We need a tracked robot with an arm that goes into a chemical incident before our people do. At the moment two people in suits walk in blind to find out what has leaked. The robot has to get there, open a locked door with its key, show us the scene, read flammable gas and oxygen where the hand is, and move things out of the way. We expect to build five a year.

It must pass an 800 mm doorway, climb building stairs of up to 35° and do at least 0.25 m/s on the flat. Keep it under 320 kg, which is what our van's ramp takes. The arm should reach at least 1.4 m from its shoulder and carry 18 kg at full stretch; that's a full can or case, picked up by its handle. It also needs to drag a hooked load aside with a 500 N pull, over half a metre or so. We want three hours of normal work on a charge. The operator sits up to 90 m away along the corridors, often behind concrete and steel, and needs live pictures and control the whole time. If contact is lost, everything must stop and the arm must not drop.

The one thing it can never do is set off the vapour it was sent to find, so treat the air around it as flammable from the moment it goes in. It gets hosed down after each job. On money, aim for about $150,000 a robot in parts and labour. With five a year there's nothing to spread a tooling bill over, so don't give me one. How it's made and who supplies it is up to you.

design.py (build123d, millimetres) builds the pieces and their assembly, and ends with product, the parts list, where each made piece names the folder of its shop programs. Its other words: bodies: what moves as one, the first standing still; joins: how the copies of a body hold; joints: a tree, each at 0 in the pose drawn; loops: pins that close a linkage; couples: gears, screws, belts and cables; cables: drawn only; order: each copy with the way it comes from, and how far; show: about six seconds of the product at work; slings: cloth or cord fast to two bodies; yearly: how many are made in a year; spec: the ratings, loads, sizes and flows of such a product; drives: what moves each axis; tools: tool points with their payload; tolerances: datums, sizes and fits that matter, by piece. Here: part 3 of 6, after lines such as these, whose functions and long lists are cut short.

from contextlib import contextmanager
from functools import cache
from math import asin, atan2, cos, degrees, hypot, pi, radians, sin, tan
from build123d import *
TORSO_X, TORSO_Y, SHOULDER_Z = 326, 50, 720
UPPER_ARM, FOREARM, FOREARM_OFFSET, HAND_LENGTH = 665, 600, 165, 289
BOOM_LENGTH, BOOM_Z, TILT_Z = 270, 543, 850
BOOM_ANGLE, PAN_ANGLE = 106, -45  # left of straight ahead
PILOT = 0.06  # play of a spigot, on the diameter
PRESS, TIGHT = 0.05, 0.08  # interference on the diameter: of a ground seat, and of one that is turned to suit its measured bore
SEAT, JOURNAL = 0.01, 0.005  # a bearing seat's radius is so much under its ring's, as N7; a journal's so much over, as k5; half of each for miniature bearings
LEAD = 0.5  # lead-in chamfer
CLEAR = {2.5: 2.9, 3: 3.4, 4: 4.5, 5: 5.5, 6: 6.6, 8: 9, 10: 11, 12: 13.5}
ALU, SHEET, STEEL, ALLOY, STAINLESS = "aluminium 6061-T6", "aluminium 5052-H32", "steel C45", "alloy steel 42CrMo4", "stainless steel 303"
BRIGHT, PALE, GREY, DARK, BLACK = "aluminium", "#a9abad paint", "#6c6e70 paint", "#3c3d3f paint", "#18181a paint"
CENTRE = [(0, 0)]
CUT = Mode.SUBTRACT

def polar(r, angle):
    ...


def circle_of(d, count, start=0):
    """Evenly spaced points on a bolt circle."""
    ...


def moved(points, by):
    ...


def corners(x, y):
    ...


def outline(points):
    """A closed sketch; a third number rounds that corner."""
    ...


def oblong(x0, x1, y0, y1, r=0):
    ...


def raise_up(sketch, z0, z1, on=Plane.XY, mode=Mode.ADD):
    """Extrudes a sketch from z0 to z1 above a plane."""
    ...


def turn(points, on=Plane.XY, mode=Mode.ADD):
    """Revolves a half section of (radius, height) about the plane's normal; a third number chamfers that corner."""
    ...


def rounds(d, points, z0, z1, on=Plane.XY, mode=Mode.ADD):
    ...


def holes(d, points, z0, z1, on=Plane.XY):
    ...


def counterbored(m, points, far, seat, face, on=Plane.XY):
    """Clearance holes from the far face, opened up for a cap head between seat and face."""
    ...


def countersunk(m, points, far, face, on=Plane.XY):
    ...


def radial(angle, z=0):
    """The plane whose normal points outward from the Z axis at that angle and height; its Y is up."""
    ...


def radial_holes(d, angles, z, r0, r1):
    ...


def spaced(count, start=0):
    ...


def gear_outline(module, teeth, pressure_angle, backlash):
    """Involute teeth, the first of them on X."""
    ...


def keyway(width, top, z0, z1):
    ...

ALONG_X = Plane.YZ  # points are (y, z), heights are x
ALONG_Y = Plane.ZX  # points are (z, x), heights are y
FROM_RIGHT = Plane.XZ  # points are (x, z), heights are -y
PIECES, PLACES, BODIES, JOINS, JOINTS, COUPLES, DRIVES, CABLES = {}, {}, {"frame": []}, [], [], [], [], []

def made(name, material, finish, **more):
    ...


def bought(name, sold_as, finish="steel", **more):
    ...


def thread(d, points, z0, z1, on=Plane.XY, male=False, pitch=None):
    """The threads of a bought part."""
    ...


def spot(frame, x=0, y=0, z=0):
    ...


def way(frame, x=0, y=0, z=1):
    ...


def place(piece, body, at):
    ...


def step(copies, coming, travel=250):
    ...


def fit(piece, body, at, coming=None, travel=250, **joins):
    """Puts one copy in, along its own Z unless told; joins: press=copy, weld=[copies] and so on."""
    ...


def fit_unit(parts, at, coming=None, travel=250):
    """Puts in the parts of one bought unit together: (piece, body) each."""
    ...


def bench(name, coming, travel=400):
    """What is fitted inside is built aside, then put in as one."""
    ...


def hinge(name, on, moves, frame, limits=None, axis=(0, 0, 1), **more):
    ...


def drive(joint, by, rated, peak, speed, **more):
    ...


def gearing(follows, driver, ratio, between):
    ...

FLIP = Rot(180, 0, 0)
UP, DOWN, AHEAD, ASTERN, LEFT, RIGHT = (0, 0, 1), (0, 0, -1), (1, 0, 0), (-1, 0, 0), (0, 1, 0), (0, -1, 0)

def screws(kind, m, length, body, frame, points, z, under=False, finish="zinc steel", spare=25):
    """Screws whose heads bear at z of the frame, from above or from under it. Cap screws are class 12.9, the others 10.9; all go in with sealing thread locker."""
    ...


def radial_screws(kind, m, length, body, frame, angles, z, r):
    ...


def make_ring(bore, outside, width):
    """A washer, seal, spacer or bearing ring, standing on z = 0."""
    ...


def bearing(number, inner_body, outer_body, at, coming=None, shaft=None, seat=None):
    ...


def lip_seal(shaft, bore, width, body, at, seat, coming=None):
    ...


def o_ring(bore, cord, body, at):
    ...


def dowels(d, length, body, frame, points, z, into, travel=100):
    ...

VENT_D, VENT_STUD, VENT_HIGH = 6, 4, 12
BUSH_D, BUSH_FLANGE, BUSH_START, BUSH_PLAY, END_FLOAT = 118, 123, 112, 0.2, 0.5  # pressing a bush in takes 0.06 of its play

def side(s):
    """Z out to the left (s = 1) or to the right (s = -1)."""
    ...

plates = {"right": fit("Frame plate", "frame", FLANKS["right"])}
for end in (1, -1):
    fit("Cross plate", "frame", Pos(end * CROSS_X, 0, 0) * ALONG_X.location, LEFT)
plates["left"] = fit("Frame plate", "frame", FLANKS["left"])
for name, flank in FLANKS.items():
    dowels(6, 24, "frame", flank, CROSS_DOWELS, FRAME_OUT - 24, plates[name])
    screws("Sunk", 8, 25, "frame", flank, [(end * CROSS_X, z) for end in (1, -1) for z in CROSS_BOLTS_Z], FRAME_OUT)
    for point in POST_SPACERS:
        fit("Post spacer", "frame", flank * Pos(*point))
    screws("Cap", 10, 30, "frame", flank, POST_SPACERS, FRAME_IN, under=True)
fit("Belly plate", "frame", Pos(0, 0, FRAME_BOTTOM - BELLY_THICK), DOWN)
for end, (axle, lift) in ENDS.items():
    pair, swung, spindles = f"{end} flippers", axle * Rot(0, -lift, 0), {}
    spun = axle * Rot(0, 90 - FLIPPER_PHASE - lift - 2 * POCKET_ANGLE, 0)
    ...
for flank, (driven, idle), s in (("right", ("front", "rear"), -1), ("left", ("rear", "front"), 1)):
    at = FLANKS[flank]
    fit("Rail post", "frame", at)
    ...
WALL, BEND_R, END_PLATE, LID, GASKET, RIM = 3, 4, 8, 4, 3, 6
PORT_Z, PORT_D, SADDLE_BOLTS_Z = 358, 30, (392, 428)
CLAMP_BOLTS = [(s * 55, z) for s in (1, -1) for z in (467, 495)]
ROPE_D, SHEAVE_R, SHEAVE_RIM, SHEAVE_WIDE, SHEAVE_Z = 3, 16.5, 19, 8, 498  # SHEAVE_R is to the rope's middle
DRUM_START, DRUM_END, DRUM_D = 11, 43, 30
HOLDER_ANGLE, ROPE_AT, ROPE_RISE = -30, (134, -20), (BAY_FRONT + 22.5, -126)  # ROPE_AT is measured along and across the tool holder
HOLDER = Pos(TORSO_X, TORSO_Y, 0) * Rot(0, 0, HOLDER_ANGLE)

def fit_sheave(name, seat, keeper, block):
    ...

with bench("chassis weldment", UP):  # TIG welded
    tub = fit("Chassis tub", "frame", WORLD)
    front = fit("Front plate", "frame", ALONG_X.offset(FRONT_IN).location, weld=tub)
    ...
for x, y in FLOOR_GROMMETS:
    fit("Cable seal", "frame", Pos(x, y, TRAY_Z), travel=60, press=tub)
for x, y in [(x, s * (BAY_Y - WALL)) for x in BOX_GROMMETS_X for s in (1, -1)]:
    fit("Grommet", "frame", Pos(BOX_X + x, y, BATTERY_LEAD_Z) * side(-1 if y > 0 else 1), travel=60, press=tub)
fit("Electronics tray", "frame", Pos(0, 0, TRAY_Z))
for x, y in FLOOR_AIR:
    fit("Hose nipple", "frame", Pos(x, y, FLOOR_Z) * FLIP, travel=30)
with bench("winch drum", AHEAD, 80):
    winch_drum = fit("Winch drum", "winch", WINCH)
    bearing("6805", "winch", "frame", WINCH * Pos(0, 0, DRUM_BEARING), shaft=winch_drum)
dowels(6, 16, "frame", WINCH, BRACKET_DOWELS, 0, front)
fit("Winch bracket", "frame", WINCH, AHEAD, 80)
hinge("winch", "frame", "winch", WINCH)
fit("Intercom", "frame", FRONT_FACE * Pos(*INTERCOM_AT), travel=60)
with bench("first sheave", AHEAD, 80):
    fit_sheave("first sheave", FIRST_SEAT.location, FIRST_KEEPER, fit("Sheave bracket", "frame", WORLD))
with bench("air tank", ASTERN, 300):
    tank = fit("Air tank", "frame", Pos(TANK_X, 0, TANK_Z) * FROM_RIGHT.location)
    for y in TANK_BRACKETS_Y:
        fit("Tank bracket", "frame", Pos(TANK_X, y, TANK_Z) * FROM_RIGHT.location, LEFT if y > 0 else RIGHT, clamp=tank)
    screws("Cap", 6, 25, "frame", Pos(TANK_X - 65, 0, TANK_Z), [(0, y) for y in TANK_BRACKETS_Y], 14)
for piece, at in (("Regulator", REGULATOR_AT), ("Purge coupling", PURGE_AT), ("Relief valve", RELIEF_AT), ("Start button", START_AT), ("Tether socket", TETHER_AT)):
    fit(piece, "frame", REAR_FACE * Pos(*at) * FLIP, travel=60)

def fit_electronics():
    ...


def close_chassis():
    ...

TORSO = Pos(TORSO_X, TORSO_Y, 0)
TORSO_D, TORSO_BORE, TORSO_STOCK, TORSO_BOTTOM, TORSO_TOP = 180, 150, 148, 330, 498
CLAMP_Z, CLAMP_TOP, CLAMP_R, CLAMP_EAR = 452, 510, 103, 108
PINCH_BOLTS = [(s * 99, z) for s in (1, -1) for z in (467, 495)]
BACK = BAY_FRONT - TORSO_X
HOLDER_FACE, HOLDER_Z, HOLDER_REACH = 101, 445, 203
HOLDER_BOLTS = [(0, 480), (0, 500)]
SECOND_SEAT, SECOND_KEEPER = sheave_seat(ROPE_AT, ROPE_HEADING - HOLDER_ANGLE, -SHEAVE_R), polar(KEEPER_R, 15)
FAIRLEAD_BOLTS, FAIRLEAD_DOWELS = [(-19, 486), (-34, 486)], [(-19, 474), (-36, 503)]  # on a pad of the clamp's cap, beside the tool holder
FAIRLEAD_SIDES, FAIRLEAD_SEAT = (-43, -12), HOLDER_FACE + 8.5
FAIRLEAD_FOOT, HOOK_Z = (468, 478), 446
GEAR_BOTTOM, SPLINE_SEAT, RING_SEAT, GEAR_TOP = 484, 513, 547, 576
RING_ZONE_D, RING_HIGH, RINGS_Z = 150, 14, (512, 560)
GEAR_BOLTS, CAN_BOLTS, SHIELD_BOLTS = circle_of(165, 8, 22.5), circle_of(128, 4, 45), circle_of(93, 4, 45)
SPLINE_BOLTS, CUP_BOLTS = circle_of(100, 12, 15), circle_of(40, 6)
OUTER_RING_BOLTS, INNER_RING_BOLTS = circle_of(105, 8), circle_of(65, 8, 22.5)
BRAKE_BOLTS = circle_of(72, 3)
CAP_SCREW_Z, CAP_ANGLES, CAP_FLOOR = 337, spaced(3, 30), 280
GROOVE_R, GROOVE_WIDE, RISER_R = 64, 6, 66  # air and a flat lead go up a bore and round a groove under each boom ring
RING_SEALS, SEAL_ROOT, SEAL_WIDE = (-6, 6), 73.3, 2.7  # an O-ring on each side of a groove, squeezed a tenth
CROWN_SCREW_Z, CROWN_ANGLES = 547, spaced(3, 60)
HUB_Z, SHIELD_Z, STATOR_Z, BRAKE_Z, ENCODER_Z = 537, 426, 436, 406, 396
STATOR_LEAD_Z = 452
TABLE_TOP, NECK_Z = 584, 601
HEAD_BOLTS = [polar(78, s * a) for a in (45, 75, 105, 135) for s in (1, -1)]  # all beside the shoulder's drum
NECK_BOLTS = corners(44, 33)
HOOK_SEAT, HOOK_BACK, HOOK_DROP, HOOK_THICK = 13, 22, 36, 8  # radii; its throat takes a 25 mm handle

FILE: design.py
@made("Winch hook", "wear steel 450 HB", "blackened steel")
def make_winch_hook():
    with BuildPart() as hook:
        with BuildSketch(Plane.XY.offset(-HOOK_THICK / 2)):
            with Locations((0, -HOOK_DROP)):
                Circle(HOOK_BACK)
                Circle(HOOK_SEAT, mode=CUT)
            add(oblong(-30, 30, -HOOK_DROP, 0), mode=CUT)
            add(outline([(-HOOK_SEAT, -HOOK_DROP), (-HOOK_SEAT, -21, 12), (0, -9), (-6, 6), (-HOOK_BACK, -17, 20), (-HOOK_BACK, -HOOK_DROP)]))
            with Locations(((HOOK_SEAT + HOOK_BACK) / 2, -HOOK_DROP)):
                Circle((HOOK_BACK - HOOK_SEAT) / 2)
            Circle(10)
            Circle(4, mode=CUT)
        extrude(amount=HOOK_THICK)
    return hook.part


TEE_Z, TEE_FOOT, TEE_BLADE = 492, 412, 346


@made("Tee key", STAINLESS, "stainless steel")
def make_tee_key():
    with BuildPart() as key:
        seat = HOLDER_Z + WALL
        turn([(0, TEE_FOOT), (3.8, TEE_FOOT), (6, TEE_FOOT + 8), (6, seat), (9.5, seat, LEAD), (9.5, seat + 3), (8, seat + 4.5), (8, 474, 1), (5, 474), (5, TEE_Z + 6, 1), (0, TEE_Z + 6)])
        holes(6, [(0, TEE_Z)], -6, 6, ALONG_X)
        holes(6, CENTRE, TEE_FOOT, TEE_BLADE + 80)
    return key.part


def seats(bore, stock, bottom, top, depth=15):
    """The inside of a tube that is bored at both ends, from the top down."""
    return [(bore / 2, top, LEAD), (bore / 2, top - depth), (stock / 2, top - depth), (stock / 2, bottom + depth), (bore / 2, bottom + depth), (bore / 2, bottom, LEAD)]


@made("Torso housing", ALU, BRIGHT)
def make_torso_housing():
    with BuildPart() as housing:
        turn([(TORSO_D / 2, TORSO_BOTTOM, 1), (TORSO_D / 2, TORSO_TOP, LEAD), *seats(TORSO_BORE, TORSO_STOCK, TORSO_BOTTOM, TORSO_TOP)])
        holes(6, GEAR_BOLTS, TORSO_TOP, TORSO_TOP - 18)
        radial_holes(24, [180], PORT_Z, 70, 91)
        for z in SADDLE_BOLTS_Z:
            radial_holes(8, [180], z, 70, 91)
        radial_holes(CLEAR[4], CAP_ANGLES, CAP_SCREW_Z, 70, 91)
    return housing.part


@made("Torso bottom", ALU, BRIGHT)
def make_torso_bottom():
    with BuildPart() as cap:
        pilot = TORSO_BORE / 2 - 0.1
        turn([(0, 275), (64, 275), (82, 297), (82, TORSO_BOTTOM), (pilot, TORSO_BOTTOM), (pilot, 343, LEAD), (69, 343), (69, 292), (59, CAP_FLOOR), (0, CAP_FLOOR)])
        radial_holes(4, CAP_ANGLES, CAP_SCREW_Z, 65, 76)
    return cap.part


JUNCTION_HALF, JUNCTION_HIGH, JUNCTION_X = 20, 35, 30


@bought("Junction block", "keyed junction block with clamps for the bare tails of flat leads: 8 contacts of 10 A and 24 of 1 A", "grey plastic", grams=40)
def make_junction_block():
    with BuildPart() as block:
        raise_up(oblong(-JUNCTION_HALF, JUNCTION_HALF, -14, 14, 2), 0, JUNCTION_HIGH)
    return block.part


AIR_Z = [z + RING_HIGH / 2 for z in RINGS_Z]


@made("Gear housing", ALU, DARK)
def make_gear_housing():
    with BuildPart() as housing:
        r, pilot = RING_ZONE_D / 2, (TORSO_BORE - PILOT) / 2
        cuts = sorted([(z, GROOVE_WIDE / 2, GROOVE_R) for z in AIR_Z] + [(z + off, SEAL_WIDE / 2, SEAL_ROOT) for z in AIR_Z for off in RING_SEALS])
        grooves = [p for z, half, root in cuts for p in ((r, z - half), (root, z - half), (root, z + half), (r, z + half))]
        turn([(55, GEAR_BOTTOM, LEAD), (pilot, GEAR_BOTTOM, LEAD), (pilot, TORSO_TOP), (89.7, TORSO_TOP, LEAD), (89.7, CLAMP_TOP, LEAD), (r, CLAMP_TOP), *grooves, (r, GEAR_TOP, LEAD),
              (60, GEAR_TOP, LEAD), (60, RING_SEAT), (44, RING_SEAT), (44, SPLINE_SEAT), (55, SPLINE_SEAT)])
        counterbored(6, GEAR_BOLTS, TORSO_TOP, CLAMP_TOP - 7, CLAMP_TOP)
        holes(5, CAN_BOLTS, GEAR_BOTTOM, GEAR_BOTTOM + 12)
        holes(5, SPLINE_BOLTS, SPLINE_SEAT, SPLINE_SEAT + 13)
        holes(5, OUTER_RING_BOLTS, RING_SEAT, RING_SEAT - 13)
        for z in AIR_Z:
            radial_holes(3.5, spaced(6, 30), z, 43, r)
        holes(8, [(RISER_R, 0)], GEAR_BOTTOM, AIR_Z[1] + GROOVE_WIDE / 2)
        radial_holes(3, CROWN_ANGLES, CROWN_SCREW_Z, r - 7, r + 1)
    return housing.part


CROSS_ROLLER = "crossed roller bearing RU85G, 55 x 120 x 15, with mounting holes"


@bought("Torso bearing outer", CROSS_ROLLER, grams=650)
def make_torso_bearing_outer():
    with BuildPart() as ring:
        turn([(42.6, 0), (60, 0), (60, 15), (42.6, 15)])
        counterbored(5, OUTER_RING_BOLTS, 0, 9.5, 15)
    return ring.part


@bought("Torso bearing inner", CROSS_ROLLER, grams=350)
def make_torso_bearing_inner():
    with BuildPart() as ring:
        turn([(27.5, 0), (42.5, 0), (42.5, 15), (27.5, 15)])
        holes(CLEAR[5], INNER_RING_BOLTS, 0, 15)
    return ring.part


TORSO_GEAR = "high-torque strain wave reducer component set, size 32, 160:1, hollow"


@bought("Torso circular spline", TORSO_GEAR, grams=480)
def make_torso_circular_spline():
    with BuildPart() as ring:
        turn([(40.7, SPLINE_SEAT - 20), (54.98, SPLINE_SEAT - 20), (54.98, SPLINE_SEAT), (40.7, SPLINE_SEAT)])
        holes(CLEAR[5], SPLINE_BOLTS, SPLINE_SEAT - 20, SPLINE_SEAT)
    return ring.part


@bought("Torso flexspline", TORSO_GEAR, grams=150)
def make_torso_flexspline():
    with BuildPart() as cup:
        turn([(39.6, SPLINE_SEAT - 20), (40.6, SPLINE_SEAT - 20), (40.6, HUB_Z - 2), (26, HUB_Z - 2), (26, HUB_Z), (13, HUB_Z), (13, HUB_Z - 6), (26, HUB_Z - 6), (26, HUB_Z - 3), (39.6, HUB_Z - 3)])
        holes(CLEAR[8], CUP_BOLTS, HUB_Z - 6, HUB_Z)
    return cup.part


@bought("Torso wave generator", TORSO_GEAR, grams=260)
def make_torso_wave_generator():
    return make_ring(32, 79, 16)


@made("Torso hub", STEEL, "blackened steel")
def make_torso_hub():
    with BuildPart() as hub:
        turn([(11.05, HUB_Z - 4, LEAD), (12.97, HUB_Z - 4, LEAD), (12.97, HUB_Z), (41, HUB_Z, LEAD), (41, RING_SEAT, LEAD), (27.48, RING_SEAT), (27.48, RING_SEAT + 8, LEAD), (11.05, RING_SEAT + 8, LEAD)])
        holes(8, CUP_BOLTS, HUB_Z, RING_SEAT + 8)
        holes(5, INNER_RING_BOLTS, HUB_Z, RING_SEAT)
    return hub.part


@made("Cable tube", ALU, BRIGHT)
def make_cable_tube():
    return make_ring(18, 22, RING_SEAT + 8 - ENCODER_Z)


STATOR_BORE = 85.06  # with room for retaining compound


@made("Motor can", ALU, BRIGHT)
def make_motor_can():
    with BuildPart() as can:
        top, bore, seat = GEAR_BOTTOM + 3, STATOR_BORE / 2, 23.5 - SEAT
        turn([(bore, STATOR_Z, LEAD), (51, STATOR_Z, LEAD), (51, GEAR_BOTTOM - 8), (71, GEAR_BOTTOM - 8, LEAD), (71, GEAR_BOTTOM, LEAD), (54.97, GEAR_BOTTOM), (54.97, top, LEAD), (21.5, top),
              (21.5, top - 4), (seat, top - 4), (seat, top - 13, LEAD), (40, top - 13), (40, top - 17), (bore, top - 17)])
        holes(CLEAR[5], CAN_BOLTS, GEAR_BOTTOM - 8, GEAR_BOTTOM)
        holes(6, [(RISER_R, 0)], GEAR_BOTTOM - 8, GEAR_BOTTOM)
        holes(4, SHIELD_BOLTS, STATOR_Z, STATOR_Z + 12)
        holes(6, circle_of(64, 3), top - 13, top)
        radial_holes(8, [180], STATOR_LEAD_Z, 40, 52)
    return can.part


@made("End shield", ALU, BRIGHT)
def make_end_shield():
    with BuildPart() as shield:
        pilot, seat = (STATOR_BORE - PILOT) / 2, 23.5 - SEAT
        turn([(21.5, SHIELD_Z), (51, SHIELD_Z, LEAD), (51, STATOR_Z, LEAD), (pilot, STATOR_Z), (pilot, STATOR_Z + 2, LEAD), (seat, STATOR_Z + 2, LEAD), (seat, SHIELD_Z + 3), (21.5, SHIELD_Z + 3)])
        holes(CLEAR[4], SHIELD_BOLTS, SHIELD_Z, STATOR_Z)
        holes(4, BRAKE_BOLTS, SHIELD_Z, STATOR_Z + 2)
    return shield.part


ROTOR_BEARINGS = (SHIELD_Z + 3, GEAR_BOTTOM - 8)
WAVE_Z = SPLINE_SEAT - 18
ROTOR_SEATS = [(34 + PRESS, BRAKE_Z - 4, ROTOR_BEARINGS[0]), (35 + 2 * JOURNAL, ROTOR_BEARINGS[0], ROTOR_BEARINGS[0] + 7), (35 + 2 * JOURNAL, ROTOR_BEARINGS[1], WAVE_Z), (32 + PRESS, WAVE_Z, WAVE_Z + 16)]  # ground


@made("Rotor shaft", STEEL, "blackened steel")
def make_rotor_shaft():
    with BuildPart() as shaft:
        first, *steps, last = [(d / 2, z) for d, *ends in [*ROTOR_SEATS[:2], (38, ROTOR_BEARINGS[0] + 7, ROTOR_BEARINGS[1]), *ROTOR_SEATS[2:]] for z in ends]
        turn([(12.5, first[1], LEAD), (*first, LEAD), *steps, (*last, LEAD), (12.5, last[1], LEAD)])
    return shaft.part


TORSO_MOTOR = "frameless brushless motor 24 V 150 W, 85 x 22, 1.4 Nm, with Hall sensors"
TORSO_BRAKE = "spring-applied brake 24 V 8 W, 2 Nm, hollow"
TORSO_ENCODER = "hollow encoder 5 V, incremental on the rotor and absolute on the output"


@bought("Torso stator", TORSO_MOTOR, "copper", grams=430)
def make_torso_stator():
    return make_ring(53, 85, 22)


@bought("Torso rotor", TORSO_MOTOR, grams=160)
def make_torso_rotor():
    return make_ring(38.05, 52, 22)


@bought("Torso brake", TORSO_BRAKE, BLACK, grams=420)
def make_torso_brake():
    with BuildPart() as brake:
        turn([(19, 0), (41, 0), (41, 20), (31, 20), (31, 13.8), (19, 13.8)])
        holes(CLEAR[4], BRAKE_BOLTS, 0, 20)
    return brake.part


@bought("Torso brake disc", TORSO_BRAKE, grams=60)
def make_torso_brake_disc():
    return make_ring(34, 60, 5.8)


@bought("Torso encoder", TORSO_ENCODER, "black plastic", grams=45)
def make_torso_encoder():
    with BuildPart() as encoder:
        turn([(11.3, 0), (30, 0), (30, 10), (17.4, 10), (17.4, 5), (11.3, 5)])
    return encoder.part


@made("Turntable", ALU, BRIGHT)
def make_turntable():
    with BuildPart() as table:
        foot, rim = RING_SEAT + 15, GEAR_TOP + 0.3
        turn([(15, foot - 4), (27.48, foot - 4, LEAD), (27.48, foot), (41, foot), (41, foot + 2), (50, foot + 2, 1), (50, rim), (92, rim, LEAD), (92, TABLE_TOP, LEAD), (30, TABLE_TOP, LEAD), (30, TABLE_TOP - 3), (15, TABLE_TOP - 3)])
        counterbored(5, INNER_RING_BOLTS, foot, TABLE_TOP - 8, TABLE_TOP)
        holes(6, HEAD_BOLTS, rim, TABLE_TOP)
    return table.part


@made("Torso head", ALU, BRIGHT)
def make_torso_head():
    with BuildPart() as head:
        turn([(24, TABLE_TOP - 2.5), (29.97, TABLE_TOP - 2.5, LEAD), (29.97, TABLE_TOP), (92, TABLE_TOP), (92, TABLE_TOP + 1.5), (74, NECK_Z), (24, NECK_Z, 2)])
        counterbored(6, HEAD_BOLTS, TABLE_TOP, TABLE_TOP + 5, NECK_Z)
        counterbored(8, NECK_BOLTS, NECK_Z, TABLE_TOP + 9, TABLE_TOP)
    return head.part


RING_D, RING_BORE, RING_FLAT = 184, 158, 90
RING_BOLTS_Y = (-13, 13)
LINER_PINS = circle_of(165, 3, 60)  # they take the liners round with their ring
MODULE, PINION_TEETH, PRESSURE_ANGLE = 1.5, 12, 25
CROWN_TEETH, CROWN_FLANK = 109, 30  # the pinion's base pitch on straight flanks
CROWN_PITCH_Z = BOOM_Z + MODULE * PINION_TEETH / 2
CROWN_IN, CROWN_OUT, CROWN_TIP, CROWN_ROOT, CROWN_TOP = 82, 89, CROWN_PITCH_Z - 1.1, CROWN_PITCH_Z + 2.5, RINGS_Z[1] - 2
CROWN_HUB_R, CROWN_HUB_Z = 78, CROWN_SCREW_Z - 3.5


@made("Boom ring", ALU, BRIGHT)
def make_boom_ring():
    with BuildPart() as ring:
        turn([(RING_BORE / 2, 0, LEAD), (RING_D / 2, 0, LEAD), (RING_D / 2, RING_HIGH, LEAD), (RING_BORE / 2, RING_HIGH, LEAD)])
        raise_up(oblong(RING_FLAT, RING_D, -30, 30), 0, RING_HIGH, mode=CUT)
        holes(5, [(y, RING_HIGH / 2) for y in RING_BOLTS_Y], RING_FLAT, 75, ALONG_X)
        with BuildSketch(ALONG_X.offset(75)), Locations((0, RING_HIGH / 2)):  # the flat lead lies wound in its groove while the ring goes on, and its tail is hooked out here
            SlotOverall(14, GROOVE_WIDE)
        extrude(amount=RING_FLAT - 75, mode=CUT)
        holes(3, LINER_PINS, 0, RING_HIGH)
    return ring.part


@made("Ring liner", "phenolic laminate", "#6b4a2b plastic")
def make_ring_liner():  # cotton laminate, which shrinks in the cold no more than its ring; a channel in two halves, so that it goes in
    with BuildPart() as liner:
        bore, r = RING_ZONE_D / 2 + 0.1, RING_BORE / 2 + 0.04
        deep = (RING_HIGH - GROOVE_WIDE) / 2
        turn([(bore, -1.9, 1), (86, -1.9), (86, 0), (r, 0), (r, deep, LEAD), (bore, deep, 1)])  # both edges of the bore ride over an O-ring
        holes(3.2, LINER_PINS, -1.9, 0)
    return liner.part


@made("Crown ring", STEEL, "blackened steel")
def make_crown_ring():
    with BuildPart() as crown:
        bore = (RING_ZONE_D + PILOT) / 2
        turn([(bore, CROWN_HUB_Z, LEAD), (CROWN_HUB_R, CROWN_HUB_Z), (CROWN_HUB_R, CROWN_ROOT + 0.3), (CROWN_IN, CROWN_ROOT + 0.3), (CROWN_IN, CROWN_TIP), (CROWN_OUT, CROWN_TIP), (CROWN_OUT, CROWN_TOP), (bore, CROWN_TOP, LEAD)])
        wide = (CROWN_ROOT - CROWN_TIP + 0.2) * tan(radians(CROWN_FLANK))
        with BuildSketch(*[radial(a).offset(CROWN_IN - 1) for a in spaced(CROWN_TEETH)]) as gaps:
            Polygon((-wide, CROWN_TIP - 0.2), (wide, CROWN_TIP - 0.2), (0, CROWN_ROOT), align=None)
        extrude(amount=CROWN_OUT - CROWN_IN + 2, mode=CUT)
        radial_holes(CLEAR[3], CROWN_ANGLES, CROWN_SCREW_Z, bore - 1, CROWN_HUB_R + 1)  # their play sets the mesh
    return crown.part


PINION_START, PINION_END, PINION_BACKLASH = 81.5, 89.5, 0.2
BOOM_MOTOR_FACE, BOOM_MOTOR_SHAFT = 122, 14
BOOM_SHAFT_D, BOOM_FLATS, BOOM_FLATS_LONG = 6, 5, 10  # two flats on the motor's shaft drive the pinion
SOCKET_DEEP, SOCKET_PILOT, CHIP_ROOM, REAMER_LEAD = 9, BOOM_FLATS + 0.1, 3, 0.7  # the pinion's socket is broached blind, behind a reamed mouth
SOCKET_FLOOR = BOOM_MOTOR_FACE - BOOM_MOTOR_SHAFT - END_FLOAT
SOCKET_MOUTH = SOCKET_FLOOR + SOCKET_DEEP + REAMER_LEAD


@made("Boom pinion", ALLOY, "blackened steel")
def make_boom_pinion():  # its own shaft runs in two bushes, so that the motor gives torque only
    with BuildPart() as pinion:
        raise_up(gear_outline(MODULE, PINION_TEETH, PRESSURE_ANGLE, PINION_BACKLASH), PINION_START, PINION_END)
        turn([(0, PINION_END), (4.98, PINION_END), (4.98, BOOM_MOTOR_FACE - 1, LEAD), (0, BOOM_MOTOR_FACE - 1)])
        r, top = BOOM_SHAFT_D / 2, SOCKET_FLOOR + SOCKET_DEEP
        turn([(0, top), (r - 0.1, top), (r, SOCKET_MOUTH), (r, BOOM_MOTOR_FACE), (0, BOOM_MOTOR_FACE)], mode=CUT)
        holes(SOCKET_PILOT, CENTRE, SOCKET_FLOOR - CHIP_ROOM, top)
        with BuildSketch(Plane.XY.offset(SOCKET_FLOOR)):
            Circle(r)
            Rectangle(BOOM_FLATS, 2 * BOOM_SHAFT_D, mode=Mode.INTERSECT)
        extrude(amount=SOCKET_MOUTH - SOCKET_FLOOR, mode=CUT)
    return pinion.part


BOOM = TORSO * Rot(0, 0, BOOM_ANGLE)
TORSO_BACK = TORSO * ALONG_X.offset(BACK - END_PLATE).location

with bench("torso", AHEAD, 200):
    gear_housing = fit("Gear housing", "frame", TORSO)
    with bench("torso output", UP):
        torso_hub = fit("Torso hub", "torso", TORSO)
        flexspline = fit("Torso flexspline", "torso", TORSO, DOWN)
        screws("Cap", 8, 16, "torso", TORSO, CUP_BOLTS, HUB_Z - 6, under=True)
        fit("Cable tube", "torso", TORSO * Pos(0, 0, ENCODER_Z), DOWN, glue=torso_hub)
    fit_unit([("Torso bearing outer", "frame"), ("Torso bearing inner", "torso")], TORSO * Pos(0, 0, RING_SEAT))
    screws("Cap", 5, 20, "frame", TORSO, OUTER_RING_BOLTS, RING_SEAT + 9.5)
    fit("Torso circular spline", "frame", TORSO, DOWN)
    screws("Cap", 5, 30, "frame", TORSO, SPLINE_BOLTS, SPLINE_SEAT - 20, under=True)
    with bench("torso motor", DOWN):
        can = fit("Motor can", "frame", TORSO)
        stator = fit("Torso stator", "frame", TORSO * Pos(0, 0, GEAR_BOTTOM - 36), DOWN, glue=can)
        with bench("torso rotor", DOWN):
            rotor_shaft = fit("Rotor shaft", "torso rotor", TORSO)
            rotor = fit("Torso rotor", "torso rotor", TORSO * Pos(0, 0, GEAR_BOTTOM - 36), glue=rotor_shaft)
            bearing("6807", "torso rotor", "frame", TORSO * Pos(0, 0, ROTOR_BEARINGS[1]), shaft=rotor_shaft)
            bearing("6807", "torso rotor", "frame", TORSO * Pos(0, 0, ROTOR_BEARINGS[0]), DOWN, shaft=rotor_shaft)
        shield = fit("End shield", "frame", TORSO, DOWN)
        JOINS += [["Bearing 6807 outer-1", can, "press"], ["Bearing 6807 outer-2", shield, "press"]]
        screws("Cap", 4, 20, "frame", TORSO, SHIELD_BOLTS, SHIELD_Z, under=True)
        wave = fit("Torso wave generator", "torso rotor", TORSO * Pos(0, 0, WAVE_Z), press=rotor_shaft)
        fit("Torso brake disc", "torso rotor", TORSO * Pos(0, 0, BRAKE_Z + 14), DOWN, press=rotor_shaft)
        brake = fit("Torso brake", "frame", TORSO * Pos(0, 0, BRAKE_Z), DOWN)
        screws("Cap", 4, 30, "frame", TORSO, BRAKE_BOLTS, BRAKE_Z, under=True)
        fit("Torso encoder", "frame", TORSO * Pos(0, 0, ENCODER_Z), DOWN, glue=brake)
    screws("Cap", 5, 16, "frame", TORSO, CAN_BOLTS, GEAR_BOTTOM - 8, under=True)
    housing = fit("Torso housing", "frame", TORSO, DOWN)
    screws("Cap", 6, 20, "frame", TORSO, GEAR_BOLTS, CLAMP_TOP - 7)
    with bench("torso bottom", DOWN):
        bottom = fit("Torso bottom", "frame", TORSO)
        fit("Junction block", "frame", TORSO * Pos(JUNCTION_X, 0, CAP_FLOOR), glue=bottom)
    radial_screws("Button", 4, 20, "frame", TORSO, CAP_ANGLES, CAP_SCREW_Z, TORSO_D / 2)
    for k, z in enumerate(RINGS_Z):
        for off in RING_SEALS:  # 50 Shore A, greased
            o_ring(147, 2, "frame", TORSO * Pos(0, 0, AIR_Z[k] + off))
        with bench(f"boom ring {k + 1}", UP):
            ring = fit("Boom ring", "boom", BOOM * Pos(0, 0, z))
            dowels(3, RING_HIGH + 2, "boom", BOOM, LINER_PINS, z - 1, ring)
            fit("Ring liner", "boom", BOOM * Pos(0, 0, z), DOWN, press=ring)
            fit("Ring liner", "boom", BOOM * Pos(0, 0, z + RING_HIGH) * FLIP, UP, press=ring)
        if k == 0:
            crown = fit("Crown ring", "frame", TORSO)
            radial_screws("Button", 3, 8, "frame", TORSO, CROWN_ANGLES, CROWN_SCREW_Z, CROWN_HUB_R)
    lip_seal(100, 120, 7, "frame", TORSO * Pos(0, 0, GEAR_TOP - 7), gear_housing)
    fit("Turntable", "torso", TORSO)
    screws("Cap", 5, 40, "torso", TORSO, INNER_RING_BOLTS, TABLE_TOP - 8)
    torso_clamp = fit("Torso clamp", "frame", TORSO, ASTERN)
    clamp_cap = fit("Clamp cap", "frame", TORSO, AHEAD)
    screws("Cap", 6, 30, "frame", TORSO * ALONG_X.location, PINCH_BOLTS, 16)
    JOINS += [[torso_clamp, housing, "clamp"], [clamp_cap, housing, "clamp"]]
    fit("Torso saddle", "frame", TORSO, ASTERN)
screws("Cap", 8, 25, "frame", TORSO_BACK, CLAMP_BOLTS, 0, under=True, spare=70)
screws("Cap", 8, 30, "frame", TORSO_BACK, [(0, z) for z in SADDLE_BOLTS_Z], 0, under=True, spare=70)
hinge("torso", "frame", "torso", TORSO * Pos(0, 0, RING_SEAT), (-170, 170))
hinge("torso rotor", "frame", "torso rotor", TORSO * Pos(0, 0, STATOR_Z))
gearing("torso rotor", "torso", -160, [wave, flexspline])
drive("torso", [stator, rotor], 150, 400, 20)

holder = fit("Tool holder", "frame", HOLDER, way(HOLDER, 1, 0, 0))
screws("Cap", 5, 12, "frame", HOLDER * ALONG_X.location, HOLDER_BOLTS, HOLDER_FACE + WALL)
dowels(6, 16, "frame", HOLDER * ALONG_X.location, FAIRLEAD_DOWELS, HOLDER_FACE - 8, clamp_cap)
with bench("fairlead", way(HOLDER, 1, 0, 0)):
    fairlead = fit("Fairlead", "frame", HOLDER)
    fit("Hawse bush", "frame", HOLDER * Pos(*ROPE_AT, FAIRLEAD_FOOT[0]), DOWN, 30, press=fairlead)
screws("Cap", 6, 20, "frame", HOLDER * ALONG_X.location, FAIRLEAD_BOLTS, FAIRLEAD_SEAT)
fit_sheave("second sheave", HOLDER * SECOND_SEAT.location, SECOND_KEEPER, fairlead)
with bench("tee key", UP, 150):
    TEE = HOLDER * Pos(HOLDER_REACH, 0, 0) * Rot(0, 0, -HOLDER_ANGLE)
    tee = fit("Tee key", "frame", TEE, rests=holder)
    dowels(6, 40, "frame", TEE * ALONG_X.location, [(0, TEE_Z)], -20, tee)
    dowels(6, 80, "frame", TEE * FLIP, CENTRE, -TEE_BLADE - 80, tee)
HOOK = HOLDER * Pos(*ROPE_AT, HOOK_Z)
fit("Winch hook", "hook", HOOK * FROM_RIGHT.location, DOWN, 60)
JOINTS.append({"name": "hook", "type": "cord", "on": "frame", "moves": "hook", "at": spot(HOOK, z=FAIRLEAD_FOOT[0] - HOOK_Z), "range": [0, 380]})
COUPLES.append({"follows": "hook", "drive": "winch", "ratio": round(radians((DRUM_D + ROPE_D) / 2), 3), "drum": winch_drum})

fit_electronics()
close_chassis()


# ---------------------------------------------------------------- camera boom and head

PLATE_OUT, BOOM_D, BOOM_BORE = 106, 42, 38
BOOM_END, BOOM_SCREW_X, PLATE_HALF = 224, 114, 32
BOOM_ANGLES, CROSS_BORE_X = spaced(4, 45), 100
JUNCTION_TOP = 556
BOOM_MOTOR_BOLTS, BOOM_MOTOR_LONG, BOOM_PASSAGE = [(13, 0), (-13, 0)], 88, 15.5
PINION_BUSHES = (RING_FLAT, BOOM_MOTOR_FACE - 10)
PLATE_BOLTS = [(y, z - BOOM_Z) for y in RING_BOLTS_Y for z in AIR_Z]
PAN_D, PAN_BORE, PAN_STOCK, PAN_BOTTOM, PAN_TOP, PAN_FACE = 112, 104, 102, 518, 705, 711
PAN_SCREW_Z, PAN_ANGLES = 699, spaced(4, 45)
SERVO_CASE_BOLTS, SERVO_BOLTS, SERVO_NOSE = circle_of(48, 4, 45), circle_of(26, 4), 10
YOKE_Z, YOKE_BASE, YOKE_HALF, YOKE_IN, YOKE_THICK = 715, 16, 36, 48, 6
YOKE_BOLTS = [(s * 24, YOKE_Z + YOKE_BASE / 2) for s in (1, -1)]
TILT_BOX, TILT_BOTTOM, TILT_TOP, TILT_WALL = (-95, 55, -45, 45), -45, 35, 7
PIVOT_SEAT, PIVOT_SEAT_DEEP = 16 + 2 * SEAT, 5 + END_FLOAT  # the 625 bearing floats in its seat; the servo's own bearing locates the head
CAMERA_BOX, CAMERA_TOP, CAMERA_WALL, CAMERA_LID = (-110, 75, -41, 41), 116, 4, 4
CASE_BOLTS = [(x, s * 26) for x in (-91.5, 51.5) for s in (1, -1)]
CAMERA_BOLTS, CAMERA_LID_BOLTS = [(-25, 0), (15, 0)], [(x, s * 36.5) for x in (-105.5, 70.5) for s in (1, -1)]
HEAD_VENT = (-80, 0)
CAMERA_FLOOR, LENS_Z, HEAD_LEAD, HEAD_SENSOR = TILT_TOP + 5, 72, (-55, 0), (-99.5, 0)


@made("Boom plate", ALU, BRIGHT)
def make_boom_plate():  # z is the distance from the torso axis
    with BuildPart() as plate:
        raise_up(oblong(-22, 22, -PLATE_HALF, PLATE_HALF, 2), RING_FLAT, PLATE_OUT)
        rounds(BOOM_BORE - 0.25, CENTRE, PLATE_OUT, BOOM_MOTOR_FACE)
        holes(12, CENTRE, RING_FLAT, BOOM_MOTOR_FACE)
        counterbored(3, BOOM_MOTOR_BOLTS, BOOM_MOTOR_FACE, RING_FLAT + 7.5, RING_FLAT)
        holes(CLEAR[5], PLATE_BOLTS, RING_FLAT, PLATE_OUT)
        holes(5.5, [(0, z - BOOM_Z) for z in AIR_Z], RING_FLAT, CROSS_BORE_X + 1)
        for s in (1, -1):  # air and a flat lead go from each ring past the motor into the tube
            holes(6, [(CROSS_BORE_X, 0)], s * PLATE_HALF, s * (BOOM_PASSAGE - 2), ALONG_Y)
            holes(6.5, [(0, s * BOOM_PASSAGE)], CROSS_BORE_X - 1, PLATE_OUT)
            raise_up(oblong(-4.5, 4.5, s * (BOOM_PASSAGE - 4.5), s * 30, 4.4), PLATE_OUT, BOOM_MOTOR_FACE, mode=CUT)
        radial_holes(4, BOOM_ANGLES, BOOM_SCREW_X, 12, 20)
    return plate.part


@made("Boom tube", ALU, BRIGHT)
def make_boom_tube():
    with BuildPart() as tube:
        turn([(BOOM_BORE / 2, PLATE_OUT), (BOOM_D / 2, PLATE_OUT), (BOOM_D / 2, BOOM_END), (BOOM_BORE / 2, BOOM_END)])
        radial_holes(CLEAR[4], BOOM_ANGLES, BOOM_SCREW_X, 16, 22)
    return tube.part


BOOM_MOTOR = "brushless gear motor 24 V 20 W, 32 mm, 230:1, 6 mm shaft with two flats 5 across, with multi-turn absolute encoder, brake and built-in CAN amplifier"


@bought("Boom motor", BOOM_MOTOR, BLACK, grams=340, threads=thread(3, BOOM_MOTOR_BOLTS, 0, 7))
def make_boom_motor():
    with BuildPart() as case:
        turn([(3.06, 0), (16, 0), (16, BOOM_MOTOR_LONG, 1), (0, BOOM_MOTOR_LONG), (0, 8), (3.06, 8)])
        holes(3, BOOM_MOTOR_BOLTS, 0, 7)
    return case.part


@bought("Boom motor output", BOOM_MOTOR, grams=5)
def make_boom_motor_output():
    with BuildPart() as shaft:
        r, flat = BOOM_SHAFT_D / 2 - 0.015, BOOM_FLATS / 2 - 0.02
        turn([(0, -BOOM_MOTOR_SHAFT), (r, -BOOM_MOTOR_SHAFT, 0.3), (r, 7.9), (0, 7.9)])
        for s in (1, -1):
            raise_up(oblong(s * flat, s * BOOM_SHAFT_D, -r, r), -BOOM_MOTOR_SHAFT, BOOM_FLATS_LONG - BOOM_MOTOR_SHAFT, mode=CUT)
    return shaft.part


BRONZE_BUSH = "sintered bronze bush 10 x 12 x 10"


@bought("Pinion bush", BRONZE_BUSH, "bronze")
def make_pinion_bush():
    return make_ring(10, 12.02, 10)


@made("Pan housing", ALU, BRIGHT)
def make_pan_housing():
    with BuildPart() as housing:
        turn([(PAN_D / 2, PAN_BOTTOM), (PAN_D / 2, PAN_TOP), *seats(PAN_BORE, PAN_STOCK, PAN_BOTTOM, PAN_TOP)])
        radial_holes(BOOM_D + 0.2, [180], BOOM_Z, 40, 57)
        radial_holes(CLEAR[4], PAN_ANGLES, PAN_SCREW_Z, 50, 57)
    return housing.part


@made("Pan bottom", ALU, BRIGHT)
def make_pan_bottom():
    with BuildPart() as cap:
        pilot = PAN_BORE / 2 - 0.1
        turn([(0, PAN_BOTTOM - 3), (PAN_D / 2, PAN_BOTTOM - 3, 1), (PAN_D / 2, PAN_BOTTOM), (pilot, PAN_BOTTOM), (pilot, PAN_BOTTOM + 3, LEAD), (0, PAN_BOTTOM + 3)])
    return cap.part


@made("Pan top", ALU, BRIGHT)
def make_pan_top():
    with BuildPart() as cap:
        pilot = (PAN_BORE - PILOT) / 2
        turn([(44, PAN_TOP - 12), (pilot, PAN_TOP - 12, LEAD), (pilot, PAN_TOP), (PAN_D / 2, PAN_TOP), (PAN_D / 2, PAN_FACE, 1), (18.5, PAN_FACE, LEAD), (18.5, PAN_TOP), (44, PAN_TOP)])
        countersunk(4, SERVO_CASE_BOLTS, PAN_TOP, PAN_FACE)
        radial_holes(4, PAN_ANGLES, PAN_SCREW_Z, 42, 53)
    return cap.part

HEAD_SERVO = "hollow-shaft brushless servo actuator 24 V 15 W, 56 mm, 100:1, with absolute encoder, brake, built-in CAN amplifier and sealed output bearing"


@bought("Head servo", HEAD_SERVO, BLACK, grams=380, threads=thread(4, SERVO_CASE_BOLTS, 0, -8))
def make_head_servo():
    with BuildPart() as case:
        turn([(7, -52), (28, -52, 2), (28, 0), (18.1, 0), (18.1, -10), (7, -10)])
        holes(4, SERVO_CASE_BOLTS, 0, -8)
    return case.part


@bought("Head servo output", HEAD_SERVO, grams=70, threads=thread(4, SERVO_BOLTS, SERVO_NOSE, 0))
def make_head_servo_output():
    with BuildPart() as flange:
        turn([(7, -9.9), (18, -9.9), (18, SERVO_NOSE), (7, SERVO_NOSE)])
        holes(4, SERVO_BOLTS, SERVO_NOSE, 0)
    return flange.part


@made("Yoke base", ALU, BRIGHT)
def make_yoke_base():
    with BuildPart() as base:
        top = YOKE_Z + YOKE_BASE
        raise_up(oblong(-YOKE_HALF, YOKE_HALF, -YOKE_IN, YOKE_IN), YOKE_Z, top)
        holes(14, CENTRE, YOKE_Z, top)
        counterbored(4, SERVO_BOLTS, YOKE_Z, top - 8, top)
        for s in (1, -1):
            holes(5, YOKE_BOLTS, s * YOKE_IN, s * (YOKE_IN - 14), FROM_RIGHT)
    return base.part


def yoke_plate(pivot_d, bolts=()):
    with BuildPart() as plate:
        with BuildSketch():
            add(oblong(-YOKE_HALF, YOKE_HALF, YOKE_Z, TILT_Z))
            with Locations((0, TILT_Z)):
                Circle(YOKE_HALF)
        extrude(amount=YOKE_THICK)
        countersunk(5, YOKE_BOLTS, 0, YOKE_THICK)
        holes(pivot_d, [(0, TILT_Z)], 0, YOKE_THICK)
        if bolts:
            holes(CLEAR[4], moved(bolts, (0, TILT_Z)), 0, YOKE_THICK)
    return plate.part


@made("Yoke drive plate", ALU, PALE)
def make_yoke_drive_plate():  # lead and hose enter the head along the tilt axis
    return yoke_plate(14, SERVO_BOLTS)


@made("Yoke pivot plate", ALU, PALE)
def make_yoke_pivot_plate():
    return yoke_plate(5)


def inset(box, by):
    return box[0] + by, box[1] - by, box[2] + by, box[3] - by


@made("Tilt housing", ALU, BLACK)
def make_tilt_housing():
    with BuildPart() as housing:
        wall = TILT_BOX[3]
        raise_up(oblong(*TILT_BOX, 4), TILT_BOTTOM, TILT_TOP)
        raise_up(oblong(*inset(TILT_BOX, TILT_WALL), 9.5), TILT_BOTTOM + 9, TILT_TOP, mode=CUT)
        holes(4, CASE_BOLTS, TILT_TOP, TILT_TOP - 12)
        holes(37, CENTRE, 0, wall, ALONG_Y)
        countersunk(4, SERVO_CASE_BOLTS, wall - TILT_WALL, wall, ALONG_Y)
        holes(PIVOT_SEAT, CENTRE, -wall, PIVOT_SEAT_DEEP - wall, ALONG_Y)
    return housing.part


@made("Camera case", ALU, BRIGHT)
def make_camera_case():
    with BuildPart() as case:
        front = CAMERA_BOX[1]
        raise_up(oblong(*CAMERA_BOX, 2), TILT_TOP, CAMERA_TOP)
        raise_up(oblong(*inset(CAMERA_BOX, CAMERA_WALL), 12), CAMERA_FLOOR + 4, CAMERA_TOP, mode=CUT)
        holes(CLEAR[4], CASE_BOLTS + CAMERA_BOLTS, TILT_TOP, CAMERA_FLOOR + 4)
        holes(14, [HEAD_LEAD], TILT_TOP, CAMERA_FLOOR + 4)
        holes(5, [HEAD_SENSOR], TILT_TOP, CAMERA_FLOOR + 4)
        holes(3, CAMERA_LID_BOLTS, CAMERA_TOP, CAMERA_TOP - 10)
        holes(38, [(0, LENS_Z)], front - 8, front, ALONG_X)
        holes(50, [(0, LENS_Z)], front - 2, front, ALONG_X)
    return case.part


@made("Camera lid", ALU, BRIGHT)
def make_camera_lid():
    with BuildPart() as lid:
        raise_up(oblong(*CAMERA_BOX, 2), 0, CAMERA_LID)
        holes(CLEAR[3], CAMERA_LID_BOLTS, 0, CAMERA_LID)
        holes(VENT_D, [HEAD_VENT], 0, CAMERA_LID)
    return lid.part


@bought("Camera window", "toughened glass disc 48 x 2", "clear", material="glass")
def make_camera_window():
    with BuildPart() as glass:
        rounds(48, CENTRE, 0, 2)
    return glass.part


@bought("Head camera", "colour CCD camera 12 V 3 W with zoom lens", "black plastic", grams=420, threads=thread(4, CAMERA_BOLTS, CAMERA_FLOOR + 4, CAMERA_FLOOR + 12))
def make_head_camera():
    with BuildPart() as camera:
        raise_up(oblong(-36, 28, -26, 26, 3), CAMERA_FLOOR + 4, LENS_Z + 26)
        rounds(40, [(0, LENS_Z)], 28, 66, ALONG_X)
        holes(4, CAMERA_BOLTS, CAMERA_FLOOR + 4, CAMERA_FLOOR + 12)
    return camera.part


ALONG_BOOM = BOOM * Pos(0, 0, BOOM_Z) * ALONG_X.location
PINION = ALONG_BOOM * Rot(0, 0, BOOM_ANGLE * CROWN_TEETH / PINION_TEETH)
MAST = BOOM * Pos(BOOM_LENGTH, 0, 0)
PAN = MAST * Rot(0, 0, PAN_ANGLE - BOOM_ANGLE)
TILT = PAN * Pos(0, 0, TILT_Z)

with bench("boom plate", way(ALONG_BOOM), 60):
    boom_plate = fit("Boom plate", "boom", ALONG_BOOM)
    for z, s in zip(PINION_BUSHES, (-1, 1)):
        fit("Pinion bush", "boom", ALONG_BOOM * Pos(0, 0, z), way(ALONG_BOOM, 0, 0, s), 40, press=boom_plate)
    for s in (1, -1):
        screws("Set", 6, 5, "boom", ALONG_BOOM * radial(90 * s, CROSS_BORE_X).location, CENTRE, PLATE_HALF)  # plugs the cross bore
    boom_motor = [place("Boom motor", "boom", ALONG_BOOM * Pos(0, 0, BOOM_MOTOR_FACE)), place("Boom motor output", "boom pinion", PINION * Pos(0, 0, BOOM_MOTOR_FACE))]
    step(boom_motor, way(ALONG_BOOM))
    screws("Cap", 3, 30, "boom", ALONG_BOOM, BOOM_MOTOR_BOLTS, RING_FLAT + 7.5, under=True)
    pinion = fit("Boom pinion", "boom pinion", PINION, way(ALONG_BOOM, 0, 0, -1), glue=boom_motor[1])  # the flats drive it; retaining compound fills their play and keeps it on the shaft
screws("Cap", 5, 25, "boom", ALONG_BOOM, PLATE_BOLTS, PLATE_OUT)
hinge("boom", "frame", "boom", TORSO * Pos(0, 0, BOOM_Z), (-100 - BOOM_ANGLE, 107 - BOOM_ANGLE))
hinge("boom pinion", "boom", "boom pinion", ALONG_BOOM * Pos(0, 0, RING_FLAT))
COUPLES.append({"follows": "boom pinion", "drive": "boom", "ratio": CROWN_TEETH / PINION_TEETH, "between": [pinion, crown]})
drive("boom", boom_motor, 35, 45, 15)


def fit_mast():
    """It goes on after the shoulder, whose screws it would hide."""
    with bench("camera mast", way(ALONG_BOOM), 150):
        mast = fit("Pan housing", "boom", MAST)
        mast_foot = fit("Pan bottom", "boom", MAST, DOWN, weld=mast)
        fit("Boom tube", "boom", ALONG_BOOM, way(ALONG_BOOM, 0, 0, -1), weld=mast)
        fit("Junction block", "boom", MAST * Pos(0, 0, JUNCTION_TOP - JUNCTION_HIGH), glue=mast_foot)
        with bench("pan drive", UP):
            fit("Pan top", "boom", MAST)
            pan_servo = [place("Head servo", "boom", MAST * Pos(0, 0, PAN_TOP)), place("Head servo output", "pan", PAN * Pos(0, 0, PAN_TOP))]
            step(pan_servo, DOWN)
            screws("Sunk", 4, 12, "boom", MAST, SERVO_CASE_BOLTS, PAN_FACE)
        radial_screws("Button", 4, 10, "boom", MAST, PAN_ANGLES, PAN_SCREW_Z, PAN_D / 2)
        yoke_base = fit("Yoke base", "pan", PAN)
        screws("Cap", 4, 16, "pan", PAN, SERVO_BOLTS, YOKE_Z + YOKE_BASE - 8)
        fit("Twin seal", "pan", PAN * Pos(0, 0, YOKE_Z + YOKE_BASE), travel=30, press=yoke_base)
        drive_side, pivot_side = PAN * Rot(0, 0, 180) * side(-1), PAN * side(-1)
        drive_plate = fit("Yoke drive plate", "pan", drive_side * Pos(0, 0, YOKE_IN))
        screws("Sunk", 5, 16, "pan", drive_side, YOKE_BOLTS, YOKE_IN + YOKE_THICK)
        with bench("camera head", way(pivot_side), 150):
            fit("Tilt housing", "tilt", TILT)
            servo_at = TILT * ALONG_Y.offset(TILT_BOX[3] - TILT_WALL).location
            tilt_servo = fit_unit([("Head servo", "tilt"), ("Head servo output", "pan")], servo_at, {"path": [[11 * v for v in way(pivot_side)], [0, 0, 120]]})
            screws("Sunk", 4, 12, "tilt", servo_at, SERVO_CASE_BOLTS, TILT_WALL)
            with bench("camera case", UP):
                case = fit("Camera case", "tilt", TILT)
                fit("Grommet", "tilt", TILT * Pos(*HEAD_LEAD, CAMERA_FLOOR + 4), travel=90, press=case)
                fit("Head camera", "tilt", TILT)
                screws("Cap", 4, 16, "tilt", TILT, CAMERA_BOLTS, TILT_TOP, under=True)
                fit("Pressure transducer", "tilt", TILT * Pos(*HEAD_SENSOR, CAMERA_FLOOR + 4))
                fit("Camera window", "tilt", TILT * Pos(0, 0, LENS_Z) * ALONG_X.offset(CAMERA_BOX[1] - 2).location, glue=case)
            screws("Cap", 4, 16, "tilt", TILT, CASE_BOLTS, CAMERA_FLOOR + 4)
            fit("Camera lid", "tilt", TILT * Pos(0, 0, CAMERA_TOP))
            screws("Cap", 3, 10, "tilt", TILT, CAMERA_LID_BOLTS, CAMERA_TOP + CAMERA_LID)
            fit("Purge vent", "tilt", TILT * Pos(*HEAD_VENT, CAMERA_TOP + CAMERA_LID), travel=30)
        screws("Button", 4, 12, "pan", drive_side, moved(SERVO_BOLTS, (0, TILT_Z)), YOKE_IN + YOKE_THICK)
        fit("Twin seal", "pan", drive_side * Pos(0, TILT_Z, YOKE_IN + YOKE_THICK), travel=30, press=drive_plate)
        with bench("tilt pivot", way(pivot_side), 150):
            pivot, pivot_plate = TILT * side(-1), fit("Yoke pivot plate", "pan", pivot_side * Pos(0, 0, YOKE_IN))
            dowels(5, 14, "pan", pivot, CENTRE, YOKE_IN + YOKE_THICK - 14, pivot_plate)
            bearing("625", "pan", "tilt", pivot * Pos(0, 0, TILT_BOX[3] - 5), way(pivot, 0, 0, -1), shaft="Dowel 5x14-1")
        screws("Sunk", 5, 16, "pan", pivot_side, YOKE_BOLTS, YOKE_IN + YOKE_THICK)
    radial_screws("Button", 4, 6, "boom", ALONG_BOOM, BOOM_ANGLES, BOOM_SCREW_X, BOOM_D / 2)
    hinge("pan", "boom", "pan", MAST * Pos(0, 0, PAN_TOP), (-170 + BOOM_ANGLE - PAN_ANGLE, 170 + BOOM_ANGLE - PAN_ANGLE))
    drive("pan", pan_servo, 3, 7, 30)
    hinge("tilt", "pan", "tilt", TILT, (-60, 60), (0, -1, 0))
    drive("tilt", tilt_servo, 3, 7, 30)


# ---------------------------------------------------------------- shoulder, upper arm and elbow
# Both joints are one design: Z is the joint's axis with the output on top, X points along the upper arm, Y to its front.

DRUM_R, DRUM_HALF, CHEEK_R, CHEEK_HALF, CHEEK_IN, CHEEK_OUT, CHEEK_END = 82.5, 49, 68.5, 61, 50, 70, 120
NECK_HALF, BRACKET_HALF, BRACKET_THICK, BRACKET_ANGLE, BRACKET_FACE = 58, 39, 36, 59, 100
TUBE_D, TUBE_BORE, SPIGOT_END, SCREW_RING, SEAL_RING = 150, 144, 140, 126, 135
TUBE_ANGLES, TUBE_STOCK, TUBE_SEAT = spaced(16, 11.25), 143, 24
RELIEF_D, RELIEF_LONG, RELIEF_CONE = 145.4, 9.5, 2.5  # a tube's mouth is wider than the O-ring as far as its screw holes go
SPIGOT_IN, TAP_FLOOR = 62, 66  # radii; a tube's screws end blind in their spigot
SPLINE_FACE, COVER_IN, CUP_FACE, JOINT_BEARING = -3, -39, 26, 32
DRUM_COVER_BOLTS, CUP_SCREWS = circle_of(147, 6, 30), circle_of(50, 6, 30)
OUTPUT_BOLTS, OUTPUT_DOWELS = circle_of(52, 3), circle_of(52, 3, 60)
CHEEK_BOLTS, CHEEK_DOWEL = [(x, s * 46) for x in (90, 108) for s in (1, -1)], [(102, 0)]
CHEEK_PINS = [(99, 30), (99, -30)]  # blind dowels that carry the joint's torque
TRUNNION_BOLTS, CHEEK_COVER_BOLTS = [polar(31, a) for a in (90, 180, 270)], [polar(29, 155), polar(48, 120)]
GREASE_POINTS, GREASE_D = [(0, 0), (84, 10)], 6
# A spur train in the input cheek joins the motor and its brake to the reducer: pinion, two idlers and joint gear, 5:3.
TRAIN_MODULE, MOTOR_TEETH, IDLER_TEETH, JOINT_TEETH, TRAIN_BACKLASH = 1.25, 18, 44, 30, 0.06
IDLER_D = TRAIN_MODULE * IDLER_TEETH
IDLERS_X = [TRAIN_MODULE * (JOINT_TEETH + IDLER_TEETH) / 2 + k * IDLER_D for k in range(2)]
MOTOR_X = IDLERS_X[1] + TRAIN_MODULE * (IDLER_TEETH + MOTOR_TEETH) / 2
GEARBOX_FACE, GEARBOX_BOLTS = 112, corners(20, 20)
TRAIN_Z, TRAIN_WIDE, GEAR_HUB, CHEEK_FLOOR, TRAIN_WAY = -64, 9, 2, -54, 24
INPUT_D, INPUT_KEY, INPUT_KEY_LONG, INPUT_KEY_FLOOR, INPUT_KEYWAY = 14, 5, 10, 4, 9.3  # DIN 6885 keys 5 x 5 on 14 mm seats
MOTOR_D, MOTOR_KEY, MOTOR_KEY_TOP, MOTOR_KEYWAY = 10, 3, 6.2, 6.4  # DIN 6885 key 3 x 3
END_WASHER = (4.3, 16, 1)
INPUT_BEARINGS, WAVE_START = (-52, -38), -26
BLOCK_GLAND = Plane((102, -66.5, 12), (0, 0, 1), (-17, -36, 0))
NECK_GLAND_Z = -16  # the two ends of the shoulder's loop pass each other when the arm lies back
NECK_GLAND_Y, NECK_PLUGS = 106, [(s * 32, 98) for s in (1, -1)]
PLUG_AT = Plane(Vector(polar(160, BRACKET_ANGLE)) + Vector(polar(BRACKET_HALF, BRACKET_ANGLE + 90)), (0, 0, 1), polar(1, BRACKET_ANGLE + 90))
# Air crosses each joint on its dry side: from a port in the drum's face into a ring groove of the output cheek, between the lip seal and an O-ring, and along the cheek to the end block.
AIR_CHANNEL, AIR_CHANNEL_START, AIR_CHANNEL_END, AIR_PORT_R, AIR_PORT_D, DRILL_POINT = 17, 60.5, 209, 59, 6, 118
AIR_GROOVE, AIR_GROOVE_DEEP, FACE_RING, FACE_GROOVE, FACE_GROOVE_DEEP = (52, 60), 3, (126, 3), (62, 66), 1.6
CHEEK_AIR_X, CHEEK_AIR_Y, CHEEK_AIR_Z, BLOCK_AIR_Z = (54, 104), 15, 60, 40
CAP_BOLTS, CAP_DOWELS, CAP_LEAD = [(s * 22, y) for s in (1, -1) for y in (-47, 33)], [(26, 0), (-26, 0)], (0, -15)


def spline_bolts(neck_angle):
    return circle_of(120, 12, neck_angle + 15)


def bore_drum(neck_angle):
    turn([(0, -DRUM_HALF), (79 + LEAD, -DRUM_HALF), (79, LEAD - DRUM_HALF), (79, COVER_IN), (67.5 + LEAD, COVER_IN), (67.5, COVER_IN + LEAD), (67.5, SPLINE_FACE), (53, SPLINE_FACE), (53, JOINT_BEARING - 3),
          (42, JOINT_BEARING - 3), (42, JOINT_BEARING), (45 - SEAT, JOINT_BEARING), (45 - SEAT, DRUM_HALF - LEAD), (45 - SEAT + LEAD, DRUM_HALF), (0, DRUM_HALF)], mode=CUT)
    holes(6, spline_bolts(neck_angle), SPLINE_FACE, SPLINE_FACE + 15)
    holes(AIR_PORT_D, [polar(AIR_PORT_R, neck_angle)], 5, DRUM_HALF)
    holes(4, DRUM_COVER_BOLTS, COVER_IN, COVER_IN + 10)


@made("Shoulder drum", ALU, BRIGHT)
def make_shoulder_drum():  # Y points down the neck
    with BuildPart() as drum:
        foot = SHOULDER_Z - NECK_Z
        with BuildSketch(Plane.XY.offset(-DRUM_HALF)) as side_view:
            Circle(DRUM_R)
            add(oblong(-NECK_HALF, NECK_HALF, 0, foot))
            fillet([v for v in side_view.vertices() if 0 < v.Y < DRUM_R and abs(v.X) < DRUM_R - 1], 10)
        extrude(amount=2 * DRUM_HALF)
        bore_drum(90)
        raise_up(oblong(-25, 19, -46, 24, 8), foot - 28, foot, ALONG_Y, CUT)
        holes(8, [(z, x) for x, z in NECK_BOLTS], foot, foot - 20, ALONG_Y)
        holes(7, [(12, 0)], AIR_PORT_R - 1, foot, ALONG_Y)
        holes(16, [(NECK_GLAND_Y, NECK_GLAND_Z)], -NECK_HALF, -38, ALONG_X)
        holes(4, NECK_PLUGS, -DRUM_HALF, 10 - DRUM_HALF)
    return drum.part


@made("Elbow drum", ALU, BRIGHT)
def make_elbow_drum():  # X points along the forearm, which the bracket offsets in Y
    with BuildPart() as drum:
        slope, rise, top = tan(radians(BRACKET_ANGLE)), BRACKET_HALF / cos(radians(BRACKET_ANGLE)), FOREARM_OFFSET + 65
        rounds(2 * DRUM_R, CENTRE, -DRUM_HALF, DRUM_HALF)
        with BuildSketch(Plane.XY.offset(-BRACKET_THICK)) as side_view:
            Circle(DRUM_R)
            Polygon(polar(BRACKET_HALF, BRACKET_ANGLE - 90), (BRACKET_FACE, BRACKET_FACE * slope - rise), (BRACKET_FACE, top), ((top - rise) / slope, top), polar(BRACKET_HALF, BRACKET_ANGLE + 90), align=None)
            fillet(side_view.vertices().sort_by_distance((*polar(DRUM_R, BRACKET_ANGLE + 28), 0))[0], 10)
            fillet(side_view.vertices().sort_by_distance((*polar(DRUM_R, BRACKET_ANGLE - 28), 0))[0], 10)
        extrude(amount=2 * BRACKET_THICK)
        bore_drum(BRACKET_ANGLE)
        for d, points, depth in ((34, [CAP_LEAD], 34), (8, CAP_BOLTS, 18), (6, CAP_DOWELS, 10)):
            holes(d, [(FOREARM_OFFSET + y, z) for z, y in points], BRACKET_FACE - depth, BRACKET_FACE, ALONG_X)
        holes(16, CENTRE, -28, 0, PLUG_AT)
        r = AIR_CHANNEL / 2  # the drill's point ends in the port, short of the reducer's bore
        turn([(0, AIR_CHANNEL_START - r / tan(radians(DRILL_POINT / 2))), (r, AIR_CHANNEL_START), (r, AIR_CHANNEL_END), (0, AIR_CHANNEL_END)], radial(BRACKET_ANGLE, 7), CUT)
    return drum.part


@made("Drum cover", ALU, BRIGHT)
def make_drum_cover():
    with BuildPart() as cover:
        pilot = 67.5 - PILOT / 2
        turn([(45 - SEAT, -DRUM_HALF, LEAD), (78.8, -DRUM_HALF, LEAD), (78.8, COVER_IN), (pilot, COVER_IN), (pilot, COVER_IN + 3, LEAD), (51, COVER_IN + 3), (51, 3 - JOINT_BEARING, LEAD), (42, 3 - JOINT_BEARING), (42, -JOINT_BEARING), (45 - SEAT, -JOINT_BEARING)])
        countersunk(4, DRUM_COVER_BOLTS, COVER_IN, -DRUM_HALF)
    return cover.part


ARM_GEAR = "high-torque strain wave reducer component set, size 40, 160:1"
WAVE_END = WAVE_START + 21


@bought("Arm circular spline", ARM_GEAR, grams=920)
def make_arm_circular_spline():
    with BuildPart() as ring:
        turn([(50.9, SPLINE_FACE - 24), (67.48, SPLINE_FACE - 24), (67.48, SPLINE_FACE), (50.9, SPLINE_FACE)])
        holes(CLEAR[6], spline_bolts(0), SPLINE_FACE - 24, SPLINE_FACE)
        holes(5, circle_of(120, 3), SPLINE_FACE - 24, SPLINE_FACE)
    return ring.part


@bought("Arm flexspline", ARM_GEAR, grams=290)
def make_arm_flexspline():
    with BuildPart() as cup:
        turn([(49.7, SPLINE_FACE - 24), (50.8, SPLINE_FACE - 24), (50.8, CUP_FACE - 2), (32, CUP_FACE - 2), (32, CUP_FACE), (16, CUP_FACE), (16, CUP_FACE - 7), (32, CUP_FACE - 7), (32, CUP_FACE - 3), (49.7, CUP_FACE - 3)])
        holes(CLEAR[10], CUP_SCREWS, CUP_FACE - 7, CUP_FACE)
    return cup.part


@bought("Arm wave generator", ARM_GEAR, grams=490)
def make_arm_wave_generator():
    with BuildPart() as wave:
        turn([(INPUT_D / 2, WAVE_START), (15, WAVE_START), (15, WAVE_START + 7), (49.6, WAVE_START + 7), (49.6, WAVE_END), (INPUT_D / 2, WAVE_END)])
        keyway(INPUT_KEY, INPUT_KEYWAY, WAVE_START, WAVE_END)
    return wave.part
